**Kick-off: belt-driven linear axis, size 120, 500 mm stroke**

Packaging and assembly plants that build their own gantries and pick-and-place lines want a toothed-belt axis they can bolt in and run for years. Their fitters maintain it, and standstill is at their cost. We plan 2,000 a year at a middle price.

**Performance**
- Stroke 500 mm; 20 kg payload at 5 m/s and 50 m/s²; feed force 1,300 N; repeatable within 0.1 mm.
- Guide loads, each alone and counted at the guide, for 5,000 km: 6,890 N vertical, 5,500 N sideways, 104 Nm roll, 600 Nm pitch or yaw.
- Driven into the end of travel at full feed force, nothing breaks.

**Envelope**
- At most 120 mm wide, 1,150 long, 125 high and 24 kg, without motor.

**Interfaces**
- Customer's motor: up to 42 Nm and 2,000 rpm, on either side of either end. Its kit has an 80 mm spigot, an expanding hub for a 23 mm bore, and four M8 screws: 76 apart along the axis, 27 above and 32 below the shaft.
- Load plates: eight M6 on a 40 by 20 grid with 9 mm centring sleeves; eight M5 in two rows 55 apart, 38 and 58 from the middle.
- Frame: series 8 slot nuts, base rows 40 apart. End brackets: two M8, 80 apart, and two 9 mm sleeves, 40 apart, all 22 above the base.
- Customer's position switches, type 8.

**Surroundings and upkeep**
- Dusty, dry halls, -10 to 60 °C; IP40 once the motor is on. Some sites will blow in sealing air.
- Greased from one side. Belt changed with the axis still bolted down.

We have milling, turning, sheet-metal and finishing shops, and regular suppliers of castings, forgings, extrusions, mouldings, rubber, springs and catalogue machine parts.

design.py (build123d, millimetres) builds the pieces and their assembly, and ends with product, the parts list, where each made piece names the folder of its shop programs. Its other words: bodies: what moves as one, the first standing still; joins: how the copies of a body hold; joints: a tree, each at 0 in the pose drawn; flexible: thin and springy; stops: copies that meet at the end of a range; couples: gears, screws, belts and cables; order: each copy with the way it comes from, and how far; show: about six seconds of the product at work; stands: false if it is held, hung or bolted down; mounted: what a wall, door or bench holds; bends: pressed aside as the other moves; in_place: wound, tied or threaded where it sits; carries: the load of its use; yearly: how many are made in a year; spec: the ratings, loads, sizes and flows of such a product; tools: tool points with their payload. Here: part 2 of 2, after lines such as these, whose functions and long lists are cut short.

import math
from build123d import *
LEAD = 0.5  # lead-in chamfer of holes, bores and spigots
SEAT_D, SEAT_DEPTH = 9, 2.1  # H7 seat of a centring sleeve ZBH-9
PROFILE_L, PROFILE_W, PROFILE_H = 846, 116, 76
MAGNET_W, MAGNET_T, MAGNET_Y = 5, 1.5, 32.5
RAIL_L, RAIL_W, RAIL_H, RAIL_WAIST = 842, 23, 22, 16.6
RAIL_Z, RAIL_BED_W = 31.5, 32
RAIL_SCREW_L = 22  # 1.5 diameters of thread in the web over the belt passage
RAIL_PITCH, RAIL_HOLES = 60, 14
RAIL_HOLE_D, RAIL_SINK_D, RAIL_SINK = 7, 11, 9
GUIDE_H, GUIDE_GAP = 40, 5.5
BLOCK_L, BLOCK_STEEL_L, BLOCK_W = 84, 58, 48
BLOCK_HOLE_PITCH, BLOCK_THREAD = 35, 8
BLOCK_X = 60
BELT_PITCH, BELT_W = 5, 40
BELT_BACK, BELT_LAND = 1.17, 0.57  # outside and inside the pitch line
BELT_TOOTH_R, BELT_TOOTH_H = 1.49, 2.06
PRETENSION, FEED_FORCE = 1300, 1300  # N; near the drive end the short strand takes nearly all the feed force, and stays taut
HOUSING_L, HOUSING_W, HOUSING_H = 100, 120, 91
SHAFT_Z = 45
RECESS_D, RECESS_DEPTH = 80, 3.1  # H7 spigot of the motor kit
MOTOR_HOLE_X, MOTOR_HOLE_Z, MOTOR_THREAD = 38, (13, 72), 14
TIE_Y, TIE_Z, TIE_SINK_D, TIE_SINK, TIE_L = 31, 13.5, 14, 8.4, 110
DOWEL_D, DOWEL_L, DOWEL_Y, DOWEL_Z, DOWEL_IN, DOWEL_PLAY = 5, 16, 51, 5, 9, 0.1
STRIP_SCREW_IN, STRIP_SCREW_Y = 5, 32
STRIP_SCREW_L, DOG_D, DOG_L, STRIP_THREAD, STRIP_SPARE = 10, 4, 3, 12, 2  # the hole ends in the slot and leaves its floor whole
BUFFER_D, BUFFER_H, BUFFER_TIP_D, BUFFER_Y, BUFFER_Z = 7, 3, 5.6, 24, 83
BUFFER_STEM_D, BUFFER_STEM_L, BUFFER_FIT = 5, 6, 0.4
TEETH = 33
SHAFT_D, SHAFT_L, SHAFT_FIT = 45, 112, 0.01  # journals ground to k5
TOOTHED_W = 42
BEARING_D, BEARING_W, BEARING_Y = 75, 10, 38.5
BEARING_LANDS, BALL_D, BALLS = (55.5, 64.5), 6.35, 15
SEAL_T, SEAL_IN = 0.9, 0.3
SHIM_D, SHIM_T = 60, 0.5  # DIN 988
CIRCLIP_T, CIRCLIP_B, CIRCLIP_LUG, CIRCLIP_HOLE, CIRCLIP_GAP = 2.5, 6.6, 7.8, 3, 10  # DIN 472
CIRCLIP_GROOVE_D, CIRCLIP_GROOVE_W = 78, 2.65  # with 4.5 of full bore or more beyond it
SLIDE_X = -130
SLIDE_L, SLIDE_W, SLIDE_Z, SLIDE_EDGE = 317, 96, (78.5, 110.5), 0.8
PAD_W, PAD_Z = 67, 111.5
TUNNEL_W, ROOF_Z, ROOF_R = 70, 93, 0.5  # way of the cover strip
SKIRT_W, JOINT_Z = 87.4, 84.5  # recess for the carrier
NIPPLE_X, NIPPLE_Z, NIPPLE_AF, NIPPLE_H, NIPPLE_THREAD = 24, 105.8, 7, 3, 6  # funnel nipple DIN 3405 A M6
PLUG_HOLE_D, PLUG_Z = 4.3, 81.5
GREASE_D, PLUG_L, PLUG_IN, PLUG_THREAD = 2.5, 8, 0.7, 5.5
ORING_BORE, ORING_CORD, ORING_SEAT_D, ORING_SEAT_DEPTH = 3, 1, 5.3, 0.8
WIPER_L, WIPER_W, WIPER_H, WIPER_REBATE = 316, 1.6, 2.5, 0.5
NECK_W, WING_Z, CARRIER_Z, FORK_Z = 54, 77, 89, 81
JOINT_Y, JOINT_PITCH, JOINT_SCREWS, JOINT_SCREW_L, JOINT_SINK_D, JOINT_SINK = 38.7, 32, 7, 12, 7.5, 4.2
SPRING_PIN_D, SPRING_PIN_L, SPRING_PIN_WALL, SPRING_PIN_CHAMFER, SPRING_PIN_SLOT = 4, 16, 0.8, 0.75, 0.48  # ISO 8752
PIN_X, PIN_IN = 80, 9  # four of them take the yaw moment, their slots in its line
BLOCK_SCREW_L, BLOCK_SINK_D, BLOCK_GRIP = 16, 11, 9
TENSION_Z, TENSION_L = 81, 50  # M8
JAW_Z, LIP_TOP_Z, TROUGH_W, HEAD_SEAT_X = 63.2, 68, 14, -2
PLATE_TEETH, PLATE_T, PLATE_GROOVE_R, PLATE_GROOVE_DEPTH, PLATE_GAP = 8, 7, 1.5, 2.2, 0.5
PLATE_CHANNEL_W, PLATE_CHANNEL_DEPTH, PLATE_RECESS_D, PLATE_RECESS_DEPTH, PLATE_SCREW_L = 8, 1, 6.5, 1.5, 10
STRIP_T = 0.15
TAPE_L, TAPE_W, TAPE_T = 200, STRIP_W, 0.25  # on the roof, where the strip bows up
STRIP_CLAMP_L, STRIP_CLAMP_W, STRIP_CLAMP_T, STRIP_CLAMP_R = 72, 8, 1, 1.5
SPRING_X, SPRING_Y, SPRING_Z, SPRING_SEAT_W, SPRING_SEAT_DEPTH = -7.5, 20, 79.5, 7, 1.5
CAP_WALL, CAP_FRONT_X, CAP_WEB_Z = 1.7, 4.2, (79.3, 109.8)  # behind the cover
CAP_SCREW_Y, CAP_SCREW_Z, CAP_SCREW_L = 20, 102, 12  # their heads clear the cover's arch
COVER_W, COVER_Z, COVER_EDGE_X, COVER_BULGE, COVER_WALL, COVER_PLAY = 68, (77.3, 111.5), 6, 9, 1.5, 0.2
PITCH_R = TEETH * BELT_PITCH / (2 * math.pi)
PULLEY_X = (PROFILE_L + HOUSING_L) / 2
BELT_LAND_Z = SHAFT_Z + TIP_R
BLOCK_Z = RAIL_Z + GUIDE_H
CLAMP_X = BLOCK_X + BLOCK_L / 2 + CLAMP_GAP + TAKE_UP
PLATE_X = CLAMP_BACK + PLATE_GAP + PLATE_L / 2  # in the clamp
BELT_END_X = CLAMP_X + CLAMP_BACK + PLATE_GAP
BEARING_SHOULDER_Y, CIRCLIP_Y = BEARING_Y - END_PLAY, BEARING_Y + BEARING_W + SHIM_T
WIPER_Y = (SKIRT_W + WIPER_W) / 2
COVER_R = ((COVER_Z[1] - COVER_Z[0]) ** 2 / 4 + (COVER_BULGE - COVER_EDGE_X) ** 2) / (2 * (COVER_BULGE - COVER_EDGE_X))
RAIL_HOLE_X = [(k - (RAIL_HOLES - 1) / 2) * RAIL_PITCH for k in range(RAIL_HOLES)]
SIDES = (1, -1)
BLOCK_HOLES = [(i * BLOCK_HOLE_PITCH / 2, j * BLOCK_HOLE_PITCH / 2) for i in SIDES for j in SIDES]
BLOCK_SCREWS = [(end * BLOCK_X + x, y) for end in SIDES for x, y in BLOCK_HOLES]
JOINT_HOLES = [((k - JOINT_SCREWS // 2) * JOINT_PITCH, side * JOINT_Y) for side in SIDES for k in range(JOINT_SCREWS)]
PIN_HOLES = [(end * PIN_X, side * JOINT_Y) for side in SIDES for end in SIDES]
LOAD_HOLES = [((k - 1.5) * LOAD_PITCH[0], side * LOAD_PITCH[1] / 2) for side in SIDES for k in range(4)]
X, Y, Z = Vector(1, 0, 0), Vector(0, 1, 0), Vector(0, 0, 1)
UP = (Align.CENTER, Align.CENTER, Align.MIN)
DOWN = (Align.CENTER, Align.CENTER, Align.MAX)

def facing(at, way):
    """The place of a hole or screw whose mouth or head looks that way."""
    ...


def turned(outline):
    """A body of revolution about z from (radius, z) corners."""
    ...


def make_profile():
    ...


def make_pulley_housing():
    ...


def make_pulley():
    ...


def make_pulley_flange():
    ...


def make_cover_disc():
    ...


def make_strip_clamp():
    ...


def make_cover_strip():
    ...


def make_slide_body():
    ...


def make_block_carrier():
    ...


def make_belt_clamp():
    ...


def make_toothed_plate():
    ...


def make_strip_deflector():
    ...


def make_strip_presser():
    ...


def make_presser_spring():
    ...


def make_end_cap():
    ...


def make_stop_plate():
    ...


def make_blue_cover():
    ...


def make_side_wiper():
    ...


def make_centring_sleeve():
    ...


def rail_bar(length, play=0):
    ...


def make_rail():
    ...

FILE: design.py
def make_ball_block():
    height = GUIDE_H - GUIDE_GAP
    with BuildPart() as block:
        with Locations((0, 0, GUIDE_GAP)):
            Box(BLOCK_STEEL_L, BLOCK_W, height, align=UP)
            chamfer(block.edges().filter_by(Axis.X).group_by(Axis.Z)[-1], 0.8)
            Box(BLOCK_L - 4, BLOCK_W - 1.5, height - 1.5, align=UP)  # ball returns
            Box(BLOCK_L, BLOCK_W - 3, height - 3, align=UP)  # end wipers
        with Locations((NIPPLE_X - BLOCK_X, 0, GUIDE_H)):  # top grease port
            Cylinder(3.5, 2, align=DOWN)
            Cylinder(GREASE_D / 2, 6, align=DOWN, mode=Mode.SUBTRACT)
        add(rail_bar(BLOCK_L, 0.15), mode=Mode.SUBTRACT)
        with Locations(*[(x, y, GUIDE_H) for x, y in BLOCK_HOLES]):
            Cylinder(3, BLOCK_THREAD, align=DOWN, mode=Mode.SUBTRACT)
    return block.part


def belt_point(s, h):
    """The point s along the belt from its end in the slide's +x clamp, h outside the pitch line."""
    first, wrap, r = PULLEY_X - SLIDE_X - BELT_END_X, math.pi * PITCH_R, PITCH_R + h
    if s <= first:
        return PULLEY_X - first + s, r
    if (s := s - first) <= wrap:
        return PULLEY_X + r * math.sin(s / PITCH_R), r * math.cos(s / PITCH_R)
    if (s := s - wrap) <= 2 * PULLEY_X:
        return PULLEY_X - s, -r
    if (s := s - 2 * PULLEY_X) <= wrap:
        return -PULLEY_X - r * math.sin(s / PITCH_R), -r * math.cos(s / PITCH_R)
    return s - wrap - PULLEY_X, r


BELT_L = 4 * PULLEY_X + TEETH * BELT_PITCH - 2 * BELT_END_X


def make_belt():
    land, tip, r = -BELT_LAND, -BELT_LAND - BELT_TOOTH_H, PITCH_R + BELT_BACK
    edges, last = [], belt_point(0, land)
    for k in range(round(BELT_L / BELT_PITCH)):
        s = (k + 0.5) * BELT_PITCH  # a tooth keeps its shape round the pulleys
        at = Vector(belt_point(s, 0))
        out = Vector(belt_point(s, 1)) - at
        a, b, c, d, e = (at + out.cross(Z) * u * BELT_TOOTH_R + out * h for u, h in [(-1, land), (-1, tip + BELT_TOOTH_R), (0, tip), (1, tip + BELT_TOOTH_R), (1, land)])
        edges += [Edge.make_line(last, a), Edge.make_line(a, b), Edge.make_three_point_arc(b, c, d), Edge.make_line(d, e)]
        last = e
    with BuildLine() as back:
        Polyline(last, belt_point(BELT_L, land), belt_point(BELT_L, BELT_BACK), (-PULLEY_X, r))
        ThreePointArc((-PULLEY_X, r), (-PULLEY_X - r, 0), (-PULLEY_X, -r))
        Line((-PULLEY_X, -r), (PULLEY_X, -r))
        ThreePointArc((PULLEY_X, -r), (PULLEY_X + r, 0), (PULLEY_X, r))
        Polyline((PULLEY_X, r), belt_point(0, BELT_BACK), belt_point(0, land))
    with BuildPart() as belt:
        extrude(Plane.XZ.offset(-BELT_W / 2) * Face(Wire(edges + list(back.edges()))), BELT_W, dir=-Y)
    return belt.part


def bearing_ring(inside, outside):
    with BuildPart() as ring:
        with BuildSketch(Plane.XZ) as section:
            with Locations((inside / 2, 0)):
                Rectangle((outside - inside) / 2, BEARING_W, align=(Align.MIN, Align.MIN))
            chamfer(section.vertices(), 0.3)
            with Locations(((SHAFT_D + BEARING_D) / 4, BEARING_W / 2)):
                Circle(BALL_D / 2 + 0.05, mode=Mode.SUBTRACT)
        revolve(axis=Axis.Z)
    return ring.part


def make_bearing_outer_ring():
    return bearing_ring(BEARING_LANDS[1], BEARING_D)


def make_bearing_inner_ring():
    return bearing_ring(SHAFT_D, BEARING_LANDS[0])


def make_bearing_balls():
    r = (SHAFT_D + BEARING_D) / 4
    with BuildPart() as balls:
        with Locations((0, 0, BEARING_W / 2)):
            Cylinder(r + 1.5, 1.2)  # cage
            Cylinder(r - 1.5, 1.2, mode=Mode.SUBTRACT)
            with PolarLocations(r, BALLS):
                Sphere(BALL_D / 2)
    return balls.part


def flat_ring(inside, outside, thickness):
    with BuildPart() as ring:
        Cylinder(outside / 2, thickness, align=UP)
        Hole(inside / 2)
    return ring.part


def make_bearing_seal():
    return flat_ring(BEARING_LANDS[0] + 0.1, BEARING_LANDS[1], SEAL_T)


def make_shim():
    return flat_ring(SHIM_D, BEARING_D - 0.2, SHIM_T)


def make_circlip():
    outer = CIRCLIP_GROOVE_D / 2
    reach, across = outer - CIRCLIP_LUG + CIRCLIP_HOLE, CIRCLIP_GAP / 2 + CIRCLIP_HOLE
    turn = math.asin(across / reach)
    with BuildPart() as ring:
        with BuildSketch():
            Circle(outer + CIRCLIP_B)
            with Locations((0, -0.2 * CIRCLIP_B)):
                Circle(outer - 0.8 * CIRCLIP_B, mode=Mode.SUBTRACT)
            with Locations(Rot(Z=math.degrees(turn)) * Pos(-CIRCLIP_GAP / 4, -outer)):
                Rectangle(2 * CIRCLIP_HOLE + CIRCLIP_GAP / 2, 2 * CIRCLIP_LUG)
            mirror(about=Plane.YZ)
            Circle(outer, mode=Mode.INTERSECT)
            Rectangle(CIRCLIP_GAP, 2 * outer, align=(Align.CENTER, Align.MAX), mode=Mode.SUBTRACT)
            with Locations(*[(side * across, -reach * math.cos(turn)) for side in SIDES]):
                Circle(CIRCLIP_HOLE / 2, mode=Mode.SUBTRACT)
        extrude(amount=CIRCLIP_T)
    return ring.part


def make_magnet_strip():
    with BuildPart() as strip:
        Box(PROFILE_L - 1, MAGNET_W, MAGNET_T, align=DOWN)
    return strip.part


def make_slide_tape():
    with BuildPart() as tape:
        Box(TAPE_L, TAPE_W, TAPE_T, align=DOWN)
    return tape.part


def make_buffer():
    stem = (BUFFER_STEM_D + BUFFER_FIT) / 2
    return turned([(0, -BUFFER_STEM_L), (stem - LEAD, -BUFFER_STEM_L), (stem, LEAD - BUFFER_STEM_L), (stem, 0), (BUFFER_D / 2, 0), (BUFFER_TIP_D / 2, BUFFER_H), (0, BUFFER_H)])


def make_grease_nipple():
    with BuildPart() as nipple:
        Cylinder(3, NIPPLE_THREAD, align=DOWN)
        chamfer(nipple.edges().sort_by(Axis.Z)[0], 0.6)
        with BuildSketch():
            RegularPolygon(NIPPLE_AF / 2, 6, major_radius=False)
        extrude(amount=NIPPLE_H)
        with Locations((0, 0, NIPPLE_H)):  # funnel
            Cone(0.8, 2.8, 1.6, align=DOWN, mode=Mode.SUBTRACT)
        Cylinder(GREASE_D / 2, NIPPLE_THREAD, align=DOWN, mode=Mode.SUBTRACT)
    return nipple.part


def make_o_ring():
    with BuildPart() as ring:
        Torus((ORING_BORE + ORING_CORD) / 2, ORING_CORD / 2)
    return ring.part


def make_pin(d, length):
    with BuildPart() as pin:
        Cylinder(d / 2, length, align=UP)
        chamfer(pin.edges().filter_by(GeomType.CIRCLE), d / 10)
    return pin.part


def make_spring_pin():
    with BuildPart() as pin:
        with Locations((0, 0, -SPRING_PIN_L / 2)):
            Cylinder(SPRING_PIN_D / 2, SPRING_PIN_L)
            chamfer(pin.edges().filter_by(GeomType.CIRCLE), SPRING_PIN_CHAMFER, 0.5 * SPRING_PIN_WALL)
            Cylinder(SPRING_PIN_D / 2 - SPRING_PIN_WALL, SPRING_PIN_L, mode=Mode.SUBTRACT)
        with Locations((0, -SPRING_PIN_D / 2, -SPRING_PIN_L / 2)):
            Box(SPRING_PIN_SLOT, SPRING_PIN_D, SPRING_PIN_L, mode=Mode.SUBTRACT)
    return pin.part


def socket_screw(outline, key, top, depth):
    with BuildPart() as screw:
        add(turned(outline))
        with BuildSketch(Plane.XY.offset(top)):
            RegularPolygon(key / 2, 6, major_radius=False)
        extrude(amount=-depth, mode=Mode.SUBTRACT)
    return screw.part


def shank(m, length):
    tip = min(0.6, 0.12 * m)
    return [(0, -length), (m / 2 - tip, -length), (m / 2, tip - length), (m / 2, 0)]


def make_cap_screw(m, length):
    head, key = {4: (7, 3), 6: (10, 5), 8: (13, 6)}[m]
    return socket_screw(shank(m, length) + [(head / 2, 0), (head / 2, 0.9 * m), (head / 2 - 0.09 * m, m), (0, m)], key, m, 0.55 * m)


def make_button_screw(m, length):
    return socket_screw(shank(m, length) + [(0.95 * m, 0), (0.95 * m, 0.08 * m), (0.75 * m, 0.35 * m), (0.4 * m, 0.55 * m), (0, 0.55 * m)], 2.5, 0.55 * m, 0.33 * m)


def make_set_screw(m, length):
    return socket_screw(shank(m, length) + [(0, 0)], m / 2, 0, 0.39 * length)


def make_strip_screw():
    dog, shoulder = DOG_D / 2, DOG_L - STRIP_SCREW_L
    return socket_screw([(0, -STRIP_SCREW_L), (dog, -STRIP_SCREW_L), (dog, shoulder), (3, shoulder + 3 - dog), (3, 0), (0, 0)], 3, 0, 3.5)


# ---------------------------------------------------------------- assembly

ENDS = [Rot(Z=0), Rot(Z=180)]  # copy 1 lies toward +x, copy 2 toward -x
HOUSINGS = [end * Pos(PULLEY_X, 0, SHAFT_Z) for end in ENDS]
FLANKS = [housing * Rot(X=-90 * side) for housing in HOUSINGS for side in (-1, 1)]  # on the shaft, z outward; the first is the motor face
JOINT_FACES = [end * Pos(PROFILE_L / 2, 0, 0) for end in ENDS]
SLIDE = Pos(SLIDE_X, 0, 0)
MIDDLES = [SLIDE * end for end in ENDS]
NOSES = [middle * Pos(SLIDE_L / 2, 0, 0) for middle in MIDDLES]
CLAMPS = [middle * Pos(CLAMP_X, 0, 0) for middle in MIDDLES]
PLATE_SCREW_Z = BELT_LAND_Z - PLATE_T + PLATE_RECESS_DEPTH - PLATE_SCREW_L


def pulley_place(k):
    """Each pulley stands with its grooves on the belt's teeth."""
    run = PULLEY_X - SIDES[k] * SLIDE_X - BELT_END_X
    return HOUSINGS[k] * Rot(Y=-90 - 360 / TEETH * (run % BELT_PITCH) / BELT_PITCH) * Rot(X=90)


if __name__ == "__main__":
    profile, housing, pulley, flange, disc = make_profile(), make_pulley_housing(), make_pulley(), make_pulley_flange(), make_cover_disc()
    strip, strip_clamp, magnet, buffer, rail, block = make_cover_strip(), make_strip_clamp(), make_magnet_strip(), make_buffer(), make_rail(), make_ball_block()
    outer_ring, inner_ring, balls, seal = make_bearing_outer_ring(), make_bearing_inner_ring(), make_bearing_balls(), make_bearing_seal()
    shim, circlip, belt, belt_clamp, plate = make_shim(), make_circlip(), make_belt(), make_belt_clamp(), make_toothed_plate()
    slide_body, carrier, deflector, presser, spring = make_slide_body(), make_block_carrier(), make_strip_deflector(), make_strip_presser(), make_presser_spring()
    cap, cover, wiper, sleeve, nipple, o_ring = make_end_cap(), make_blue_cover(), make_side_wiper(), make_centring_sleeve(), make_grease_nipple(), make_o_ring()
    dowel, plug, cap_screw = make_pin(DOWEL_D, DOWEL_L), make_set_screw(4, PLUG_L), make_button_screw(4, CAP_SCREW_L)
    spring_pin, stop_plate, tape = make_spring_pin(), make_stop_plate(), make_slide_tape()
    housing_screw, rail_screw, block_screw = make_cap_screw(8, TIE_L), make_cap_screw(6, RAIL_SCREW_L), make_cap_screw(6, BLOCK_SCREW_L)
    carrier_screw, tension_screw = make_cap_screw(4, JOINT_SCREW_L), make_cap_screw(8, TENSION_L)
    air_plug, strip_screw, plate_screw = make_set_screw(8, 8), make_strip_screw(), make_set_screw(6, PLATE_SCREW_L)
    assembly = Compound(children=[
        Pos(0, 0, 0) * profile,  # Profile-1
        *[Pos(0, side * MAGNET_Y, PROFILE_H) * magnet for side in SIDES],  # Magnet strip
        Pos(0, 0, RAIL_Z) * rail,  # Rail-1
        *[Pos(x, 0, RAIL_Z + RAIL_H - RAIL_SINK) * rail_screw for x in RAIL_HOLE_X],  # Rail screw
        *[place * housing for place in HOUSINGS],  # Pulley housing
        *[face * facing((HOUSING_L - TIE_SINK, side * TIE_Y, TIE_Z), X) * housing_screw for face in JOINT_FACES for side in SIDES],  # Housing screw
        *[face * facing((DOWEL_IN, side * DOWEL_Y, DOWEL_Z), -X) * dowel for face in JOINT_FACES for side in SIDES],  # Dowel
        *[face * facing((0, side * BUFFER_Y, BUFFER_Z), -X) * buffer for face in JOINT_FACES for side in SIDES],  # Buffer
        *[place * facing((-MOTOR_HOLE_X, side * HOUSING_W / 2, MOTOR_HOLE_Z[1] - SHAFT_Z), side * Y) * air_plug for place in HOUSINGS for side in (-1, 1)],  # Air plug
        *[pulley_place(k) * pulley for k in range(2)],  # Pulley
        *[place * Pos(Z=TOOTHED_W / 2) * flange for place in FLANKS],  # Pulley flange
        *[place * Pos(Z=BEARING_Y) * inner_ring for place in FLANKS],  # Bearing inner ring
        *[place * Pos(Z=BEARING_Y) * balls for place in FLANKS],  # Bearing balls
        *[place * Pos(Z=BEARING_Y) * outer_ring for place in FLANKS],  # Bearing outer ring
        *[place * Pos(Z=BEARING_Y + z) * seal for place in FLANKS for z in (SEAL_IN, BEARING_W - SEAL_IN - SEAL_T)],  # Bearing seal
        *[place * Pos(Z=BEARING_Y + BEARING_W) * shim for place in FLANKS],  # Shim
        *[place * Pos(Z=CIRCLIP_Y) * Rot(Z=-135) * circlip for place in FLANKS],  # Circlip
        *[place * Pos(Z=HOUSING_W / 2 - RECESS_DEPTH) * disc for place in FLANKS[1:]],  # Cover disc
        Pos(0, 0, SHAFT_Z) * belt,  # Belt-1
        SLIDE * strip,  # Cover strip-1
        *[face * Pos(STRIP_SCREW_IN, 0, PROFILE_H + STRIP_T) * strip_clamp for face in JOINT_FACES],  # Strip clamp
        *[face * Pos(STRIP_SCREW_IN, side * STRIP_SCREW_Y, PROFILE_H + STRIP_T + STRIP_CLAMP_T + STRIP_SCREW_L) * strip_screw for face in JOINT_FACES for side in SIDES],  # Strip screw
        SLIDE * slide_body,  # Slide body-1
        SLIDE * Pos(Z=ROOF_Z) * tape,  # Slide tape-1
        SLIDE * carrier,  # Block carrier-1
        *[SLIDE * Pos(x, y, JOINT_Z + PIN_IN) * spring_pin for x, y in PIN_HOLES],  # Spring pin
        *[middle * Pos(BLOCK_X, 0, RAIL_Z) * block for middle in MIDDLES],  # Ball block
        *[SLIDE * Pos(x, y, BLOCK_Z + BLOCK_GRIP) * block_screw for x, y in BLOCK_SCREWS],  # Block screw
        *[SLIDE * facing((x, y, WING_Z + JOINT_SINK), -Z) * carrier_screw for x, y in JOINT_HOLES],  # Carrier screw
        *[SLIDE * Pos(end * NIPPLE_X, y, z + ORING_SEAT_DEPTH / 2) * o_ring for y, z in ((0, BLOCK_Z), (-JOINT_Y, JOINT_Z)) for end in SIDES],  # O-ring
        *[SLIDE * facing((end * NIPPLE_X, -SLIDE_W / 2, NIPPLE_Z), -Y) * nipple for end in SIDES],  # Grease nipple
        *[SLIDE * facing((end * NIPPLE_X, PLUG_IN - SLIDE_W / 2, PLUG_Z), -Y) * plug for end in SIDES],  # Grease plug
        *[SLIDE * Pos(0, side * WIPER_Y, SLIDE_Z[0] + WIPER_REBATE) * wiper for side in SIDES],  # Side wiper
        *[SLIDE * Pos(x, y, PAD_Z - SEAT_DEPTH) * sleeve for x, y in LOAD_HOLES[1:3]],  # Centring sleeve
        *[place * belt_clamp for place in CLAMPS],  # Belt clamp
        *[place * Pos(PLATE_X, 0, BELT_LAND_Z) * plate for place in CLAMPS],  # Toothed plate
        *[place * facing((PLATE_X, 0, PLATE_SCREW_Z), -Z) * plate_screw for place in CLAMPS],  # Plate screw
        *[place * facing((HEAD_SEAT_X, 0, TENSION_Z), X) * tension_screw for place in CLAMPS],  # Tension screw
        *[middle * deflector for middle in MIDDLES],  # Strip deflector
        *[nose * presser for nose in NOSES],  # Strip presser
        *[nose * Pos(SPRING_X, side * SPRING_Y, SPRING_Z) * spring for nose in NOSES for side in SIDES],  # Presser spring
        *[nose * Plane.YZ.location * stop_plate for nose in NOSES],  # Stop plate
        *[nose * cap for nose in NOSES],  # End cap
        *[nose * facing((CAP_FRONT_X, side * CAP_SCREW_Y, CAP_SCREW_Z), X) * cap_screw for nose in NOSES for side in SIDES],  # Cap screw
        *[nose * cover for nose in NOSES],  # Blue cover
    ])


def copies(name, *numbers):
    return [f"{name}-{n}" for n in numbers]


def each(name, count):
    return copies(name, *range(1, count + 1))


def made(name, material, finish, **more):
    return {name: {"folder": name.lower().replace(" ", "_"), "material": material, "finish": finish, **more}}


def put(names, way, travel):
    return {"put": names, "from": list(way), "travel": travel}


def pulley_end(k):
    """The steps that build one pulley housing; k is 0 for the drive end."""
    out, n = SIDES[k], k + 1
    flanks = [(2 * k + 1, -out * Y), (2 * k + 2, out * Y)]
    shaft = [{"put": [f"Pulley-{n}"]}, *[put([f"Pulley flange-{b}"], way, 40) for b, way in flanks]]
    steps = [{"put": [f"Pulley housing-{n}"]}, put([f"@shaft {n}"], Y, 125)]
    for b, way in flanks:
        bearing = [f"Bearing inner ring-{b}", f"Bearing balls-{b}", f"Bearing outer ring-{b}", *copies("Bearing seal", 2 * b - 1, 2 * b)]
        steps += [put(bearing, way, 25), put([f"Shim-{b}"], way, 15), put([f"Circlip-{b}"], way, 15), put([f"Air plug-{b}"], way, 12)]
    steps += [put(copies("Dowel", 2 * n - 1, 2 * n) + copies("Buffer", 2 * n - 1, 2 * n), -out * X, 12)]
    return [{"group": f"shaft {n}", "steps": shaft}, {"group": f"end {n}", "steps": steps}]


def at_ends(name, count, travel):
    """The copies of each end come in along the axis."""
    return [put(copies(name, *range(k * count + 1, (k + 1) * count + 1)), SIDES[k] * X, travel) for k in range(2)]


GUIDE = f"profile rail and carriage 25, standard, {RAIL_L} long, 26.5 kN"
BEARING = "deep groove ball bearing 16009-2RS C3, 45 x 75 x 10"
ALUMINIUM = ("aluminium 6063-T6", "natural anodised aluminium")
COVER_REACH = COVER_BULGE - COVER_R + math.sqrt(COVER_R**2 - (sum(COVER_Z) / 2 - BUFFER_Z - BUFFER_TIP_D / 2) ** 2)
HALF_STROKE = round((PROFILE_L - SLIDE_L) / 2 - COVER_REACH - BUFFER_H, 1)
TRAVEL = [-HALF_STROKE - SLIDE_X, HALF_STROKE - SLIDE_X]
FEED = TEETH * BELT_PITCH
IN_THE_BANDS_LINE = ["Block carrier-1", *each("Block screw", len(BLOCK_SCREWS)), *each("Belt clamp", 2)]

# The axis is sold bare: motor, brake, encoder, switches and their cables are the user's, so it has no drive and no electrics.
product = {
    "name": "Toothed belt axis, size 120, 500 mm stroke",
    "yearly": 2000,
    "pieces": {
        **made("Profile", *ALUMINIUM),
        **made("Pulley housing", *ALUMINIUM),
        **made("Slide body", *ALUMINIUM),
        **made("Block carrier", *ALUMINIUM),
        **made("Toothed plate", "aluminium 6061-T6", "aluminium"),
        **made("Pulley", "stainless steel 303", "stainless steel"),
        **made("Pulley flange", "stainless steel 304", "stainless steel"),
        **made("Centring sleeve", "stainless steel 303", "stainless steel"),
        **made("Belt clamp", "stainless steel 304", "stainless steel"),
        **made("Cover strip", "stainless spring steel 301", "stainless steel", flexible=True),
        **made("Stop plate", "wear steel 450 HB", "blackened steel"),
        **made("Strip clamp", "stainless steel 304", "stainless steel"),
        **made("Presser spring", "stainless steel 304", "stainless steel"),
        **made("Strip deflector", "acetal (POM)", "white plastic"),
        **made("Strip presser", "acetal (POM)", "white plastic"),
        **made("End cap", "PA6-GF30", "#2e2e30 plastic"),
        **made("Blue cover", "ABS", "#1f9be0 plastic"),
        **made("Cover disc", "LDPE", "#2e2e30 plastic"),
        **made("Side wiper", "PVC", "black plastic"),
        "Rail": {"bought": GUIDE, "material": "bearing steel", "finish": "blackened steel", "grams": 2700},
        "Ball block": {"bought": GUIDE, "material": "bearing steel", "finish": "ground steel", "grams": 510,
                       "threads": [{"male": False, "d": 6, "pitch": 1, "from": [x, y, GUIDE_H], "to": [x, y, GUIDE_H - BLOCK_THREAD]} for x, y in BLOCK_HOLES]},
        "Belt": {"bought": f"timing belt round-tooth 5 mm, {BELT_W} wide, open, {BELT_L:.0f} long, glass cords", "material": "rubber", "finish": "black rubber", "grams": 285, "flexible": True},
        "Bearing outer ring": {"bought": BEARING, "material": "bearing steel", "finish": "ground steel", "grams": 82},
        "Bearing inner ring": {"bought": BEARING, "material": "bearing steel", "finish": "blackened steel", "grams": 59},
        "Bearing balls": {"bought": BEARING, "material": "bearing steel", "finish": "ground steel", "grams": 21},
        "Bearing seal": {"bought": BEARING, "material": "rubber NBR", "finish": "black rubber", "grams": 2},
        "Shim": {"bought": "shim ring 60 x 75 x 0.5, steel, DIN 988", "material": "steel", "finish": "blackened steel", "grams": 6},
        "Circlip": {"bought": "bore circlip DIN 472 75 x 2.5, groove 78 x 2.65", "material": "spring steel", "finish": "blackened spring steel", "grams": 22},
        "Magnet strip": {"bought": "self-adhesive magnetic strip 5 x 1.5, bonded ferrite", "material": "bonded ferrite", "finish": "#2b3a3e plastic", "grams": 23},
        "Buffer": {"bought": "push-in rubber buffer 7 x 3, stem 5", "material": "rubber NBR", "finish": "black rubber", "grams": 0.3},
        "Grease nipple": {"bought": "funnel grease nipple M6, DIN 3405 A", "material": "zinc steel", "finish": "zinc steel", "grams": 2,
                          "threads": [{"male": True, "d": 6, "pitch": 1, "from": [0, 0, -NIPPLE_THREAD], "to": [0, 0, 0]}]},
        "O-ring": {"bought": f"ORING {ORING_BORE}x{ORING_CORD}"},
        "Dowel": {"bought": f"ISO2338 {DOWEL_D}x{DOWEL_L}"},
        "Spring pin": {"bought": f"slotted spring pin ISO 8752 {SPRING_PIN_D} x {SPRING_PIN_L}, heavy duty, 11.24 kN", "material": "spring steel", "finish": "oiled spring steel", "grams": 0.933},
        "Slide tape": {"bought": f"self-adhesive UHMW-PE slide tape {TAPE_W} x {TAPE_T}", "material": "HDPE", "finish": "white plastic", "grams": 3.2},  # UHMW-PE
        "Grease plug": {"bought": f"ISO4026 M4x{PLUG_L}", "finish": "zinc steel"},
        "Housing screw": {"bought": f"ISO4762 M8x{TIE_L}", "finish": "zinc steel"},
        "Rail screw": {"bought": f"ISO4762 M6x{RAIL_SCREW_L}"},
        "Block screw": {"bought": f"ISO4762 M6x{BLOCK_SCREW_L}"},
        "Carrier screw": {"bought": f"ISO4762 M4x{JOINT_SCREW_L}"},
        "Tension screw": {"bought": f"ISO4762 M8x{TENSION_L}"},
        "Cap screw": {"bought": f"ISO7380 M4x{CAP_SCREW_L}"},
        "Air plug": {"bought": "ISO4026 M8x8", "finish": "zinc steel"},
        "Strip screw": {"bought": f"set screw with dog point ISO 4028 M6 x {STRIP_SCREW_L}", "material": "steel", "finish": "blackened steel", "grams": 1.4,
                        "threads": [{"male": True, "d": 6, "pitch": 1, "from": [0, 0, 0], "to": [0, 0, DOG_L + (6 - DOG_D) / 2 - STRIP_SCREW_L]}]},
        "Plate screw": {"bought": f"ISO4026 M6x{PLATE_SCREW_L}"},
    },
    "bodies": {
        "frame": ["Profile-1"],
        "slide": [copy for name, count in {
            "Slide body": 1, "Block carrier": 1, "Ball block": 2, "Block screw": 8, "Carrier screw": 2 * JOINT_SCREWS, "O-ring": 4, "Grease nipple": 2,
            "Grease plug": 2, "Side wiper": 2, "Centring sleeve": 2, "Belt clamp": 2, "Toothed plate": 2, "Plate screw": 2, "Tension screw": 2,
            "Strip deflector": 2, "Strip presser": 2, "Presser spring": 4, "End cap": 2, "Cap screw": 4, "Blue cover": 2,
            "Stop plate": 2, "Spring pin": 4, "Slide tape": 1}.items() for copy in each(name, count)],
        **{body: [f"Pulley-{n}"] + [copy for name in ("Pulley flange", "Bearing inner ring", "Bearing balls") for copy in copies(name, 2 * n - 1, 2 * n)]
           for n, body in ((1, "drive pulley"), (2, "return pulley"))},
    },
    "joins": [
        *[[magnet, "Profile-1", "glue"] for magnet in each("Magnet strip", 2)],
        # the dowels are m6 in H7, a transition fit, and lie shut in between two blind holes
        *[[f"{name}-{n}", f"Pulley housing-{(n + 1) // 2}", "press"] for name in ("Dowel", "Buffer") for n in range(1, 5)],
        *[[f"Circlip-{n}", f"Pulley housing-{(n + 1) // 2}", "snap"] for n in range(1, 5)],
        *[[f"Bearing inner ring-{n}", f"Pulley-{(n + 1) // 2}", "press"] for n in range(1, 5)],
        *[[pin, host, "press"] for pin in each("Spring pin", 4) for host in ("Block carrier-1", "Slide body-1")],
        ["Slide tape-1", "Slide body-1", "glue"],
        # thread locker: these screws draw against the belt, not against metal
        *[[f"{screw}-{n}", host, "glue"] for n in (1, 2) for screw, host in (("Tension screw", "Block carrier-1"), ("Plate screw", f"Belt clamp-{n}"))],
        *[[deflector, "Block carrier-1", "press"] for deflector in each("Strip deflector", 2)],
        *[[f"Stop plate-{n}", f"End cap-{n}", "press"] for n in (1, 2)],
        *[[f"Presser spring-{n}", f"Strip presser-{(n + 1) // 2}", "press"] for n in range(1, 5)],
        *[[f"Cover disc-{n}", f"Pulley housing-{n // 2 + 1}", "snap"] for n in range(1, 4)],
        *[[f"{name}-{n}", host, how] for n in (1, 2) for name, host, how in (
            ("Centring sleeve", "Slide body-1", "rests"), ("Side wiper", "Slide body-1", "glue"), ("Blue cover", f"End cap-{n}", "snap"))],
    ],

    "joints": [
        {"name": "travel", "type": "slide", "on": "frame", "moves": "slide", "at": [SLIDE_X, 0, BLOCK_Z], "axis": [1, 0, 0], "range": TRAVEL},
        {"name": "drive shaft", "type": "hinge", "on": "frame", "moves": "drive pulley", "at": [PULLEY_X, 0, SHAFT_Z], "axis": [0, 1, 0], "range": [x * 360 / FEED for x in TRAVEL]},
        {"name": "return shaft", "type": "hinge", "on": "frame", "moves": "return pulley", "at": [-PULLEY_X, 0, SHAFT_Z], "axis": [0, 1, 0]},
    ],
    "stops": [
        {"joint": "travel", "at": TRAVEL[1], "between": ["Blue cover-1", "Buffer-1"]},
        {"joint": "travel", "at": TRAVEL[0], "between": ["Blue cover-2", "Buffer-3"]},
    ],
    "couples": [  # the belt is open: one end ties the slide to the drive pulley, the other to the return pulley
        {"follows": "travel", "drive": "drive shaft", "ratio": FEED / 360, "between": ["Toothed plate-1", "Pulley-1"], "belt": "Belt-1"},
        {"follows": "return shaft", "drive": "travel", "ratio": 360 / FEED, "between": ["Pulley-2", "Toothed plate-2"], "belt": "Belt-1"},
    ],
    "bends": [
        *[["Cover strip-1", guide] for guide in each("Strip deflector", 2) + each("Strip presser", 2)],
        *[["Belt-1", copy] for copy in IN_THE_BANDS_LINE + each("Toothed plate", 2) + each("Ball block", 2) + each("O-ring", 2)],
        *[["Cover strip-1", copy] for copy in IN_THE_BANDS_LINE + each("Tension screw", 2) + each("Stop plate", 2)],
    ],
    "tools": [{"on": "Slide body-1", "at": [SLIDE_X, 0, PAD_Z], "payload_kg": 20}],
    "order": [
        {"put": ["Profile-1"]},
        put(each("Magnet strip", 2), Z, 10),
        put(["Rail-1"], Z, 55),
        put(each("Rail screw", RAIL_HOLES), Z, 60),
        {"group": "body", "steps": [{"put": ["Slide body-1"]}, put(["Slide tape-1"], -Z, 20)]},
        {"group": "slide", "steps": [
            {"put": ["Block carrier-1"]},
            put(copies("O-ring", 1, 2), -Z, 5),
            put(each("Ball block", 2), -Z, 10),
            put(each("Block screw", 8), Z, 30),
            put(each("Strip deflector", 2), Z, 15),
            put(copies("O-ring", 3, 4), Z, 8),
            put(each("Spring pin", 4), Z, 12),
            put(["@body"], Z, 20),
            put(each("Grease plug", 2) + each("Grease nipple", 2), -Y, 12),  # with thread sealant, as the air plugs
            put(each("Carrier screw", 2 * JOINT_SCREWS), -Z, 25),
            put(each("Side wiper", 2), -Z, 5),
        ]},
        put(["@slide"], -X, 460),
        *pulley_end(0),
        *pulley_end(1),
        put(["@end 1"], X, 20),
        put(["@end 2"], -X, 20),
        {"put": ["Belt-1"], "in_place": "threaded"},  # through the passage and round each pulley, while the housings are loose
        *at_ends("Housing screw", 2, 125),  # 12 Nm, with thread locker: the bearing seats stay round within their play
        # each clamp is closed on its end of the belt, which is lifted out of the channel for it, flush with the belt's edges
        *[step for k in range(2) for step in (
            {"group": f"clamp {k + 1}", "steps": [{"put": [f"Belt clamp-{k + 1}"]}, put([f"Toothed plate-{k + 1}"], Y, 45), put([f"Plate screw-{k + 1}"], -Z, 15)]},
            {"put": [f"@clamp {k + 1}"], "path": [[SIDES[k] * 70, 0, 0], [0, 0, 40]]})],
        *at_ends("Tension screw", 1, 110),  # set by the belt's frequency, with a long key between the deflector's runners
        {"put": ["Cover strip-1"], "in_place": "threaded"},
        *[put([f"Strip clamp-{k + 1}"], -SIDES[k] * X, 15) for k in range(2)],
        put(each("Strip screw", 4), Z, 20),
        *[step for k in range(2) for step in (
            {"group": f"presser {k + 1}", "steps": [{"put": [f"Strip presser-{k + 1}"]}, put(copies("Presser spring", 2 * k + 1, 2 * k + 2), Z, 10)]},
            put([f"@presser {k + 1}"], SIDES[k] * X, 20))],
        *[step for k in range(2) for step in (
            {"group": f"cap {k + 1}", "steps": [{"put": [f"End cap-{k + 1}"]}, put([f"Stop plate-{k + 1}"], -SIDES[k] * X, 10)]},
            put([f"@cap {k + 1}"], SIDES[k] * X, 15))],
        *at_ends("Cap screw", 2, 18),
        *at_ends("Blue cover", 1, 15),
        put(copies("Cover disc", 1, 2), Y, 8),
        put(["Cover disc-3"], -Y, 8),
        put(each("Centring sleeve", 2), Z, 8),
    ],
    "show": [
        {"move": {"drive shaft": (250 - SLIDE_X) * 360 / FEED}, "seconds": 1.8},
        {"move": {"drive shaft": (-250 - SLIDE_X) * 360 / FEED}, "seconds": 2},
        {"move": {"drive shaft": -SLIDE_X * 360 / FEED}, "seconds": 1.2},
        {"move": {"drive shaft": 0}, "seconds": 1},
    ],
    "stands": False,
    "mounted": ["Profile-1"],  # bolted down by nuts in its slots
    # the rated forces count at the guide's centre; beside them the guide is rated for 104 Nm of roll
    "carries": [{"on": ["Slide body-1"], "newtons": 6890}, {"on": ["Slide body-1"], "newtons": 5500, "way": [0, 1, 0]}],
    "spec": {
        "size": [1046, 120, 113.4], "grams": 20980, "ip": 40,
        "mates": [["Pulley housing-1", "M8"], ["Slide body-1", "M6"], ["Slide body-1", "M5"]],
        "work": [{"drive": "drive shaft", "by": "motor", "out": "travel", "travel": 500, "newtons": FEED_FORCE, "rated": 36900}],  # 34.1 Nm, and 2.8 Nm at no load
        "loads": [
            {"joint": "drive shaft", "newton_metres": 34.1},
            {"on": "Toothed plate-1", "newtons": PRETENSION + FEED_FORCE, "way": [1, 0, 0]},  # the belt's tight side, at the drive end
            {"on": "Blue cover-1", "newtons": FEED_FORCE / 2, "way": [-1, 0, 0], "at": [SLIDE_X + SLIDE_L / 2 + COVER_REACH, BUFFER_Y, BUFFER_Z]},  # half the feed force on one buffer
        ],
    },
}
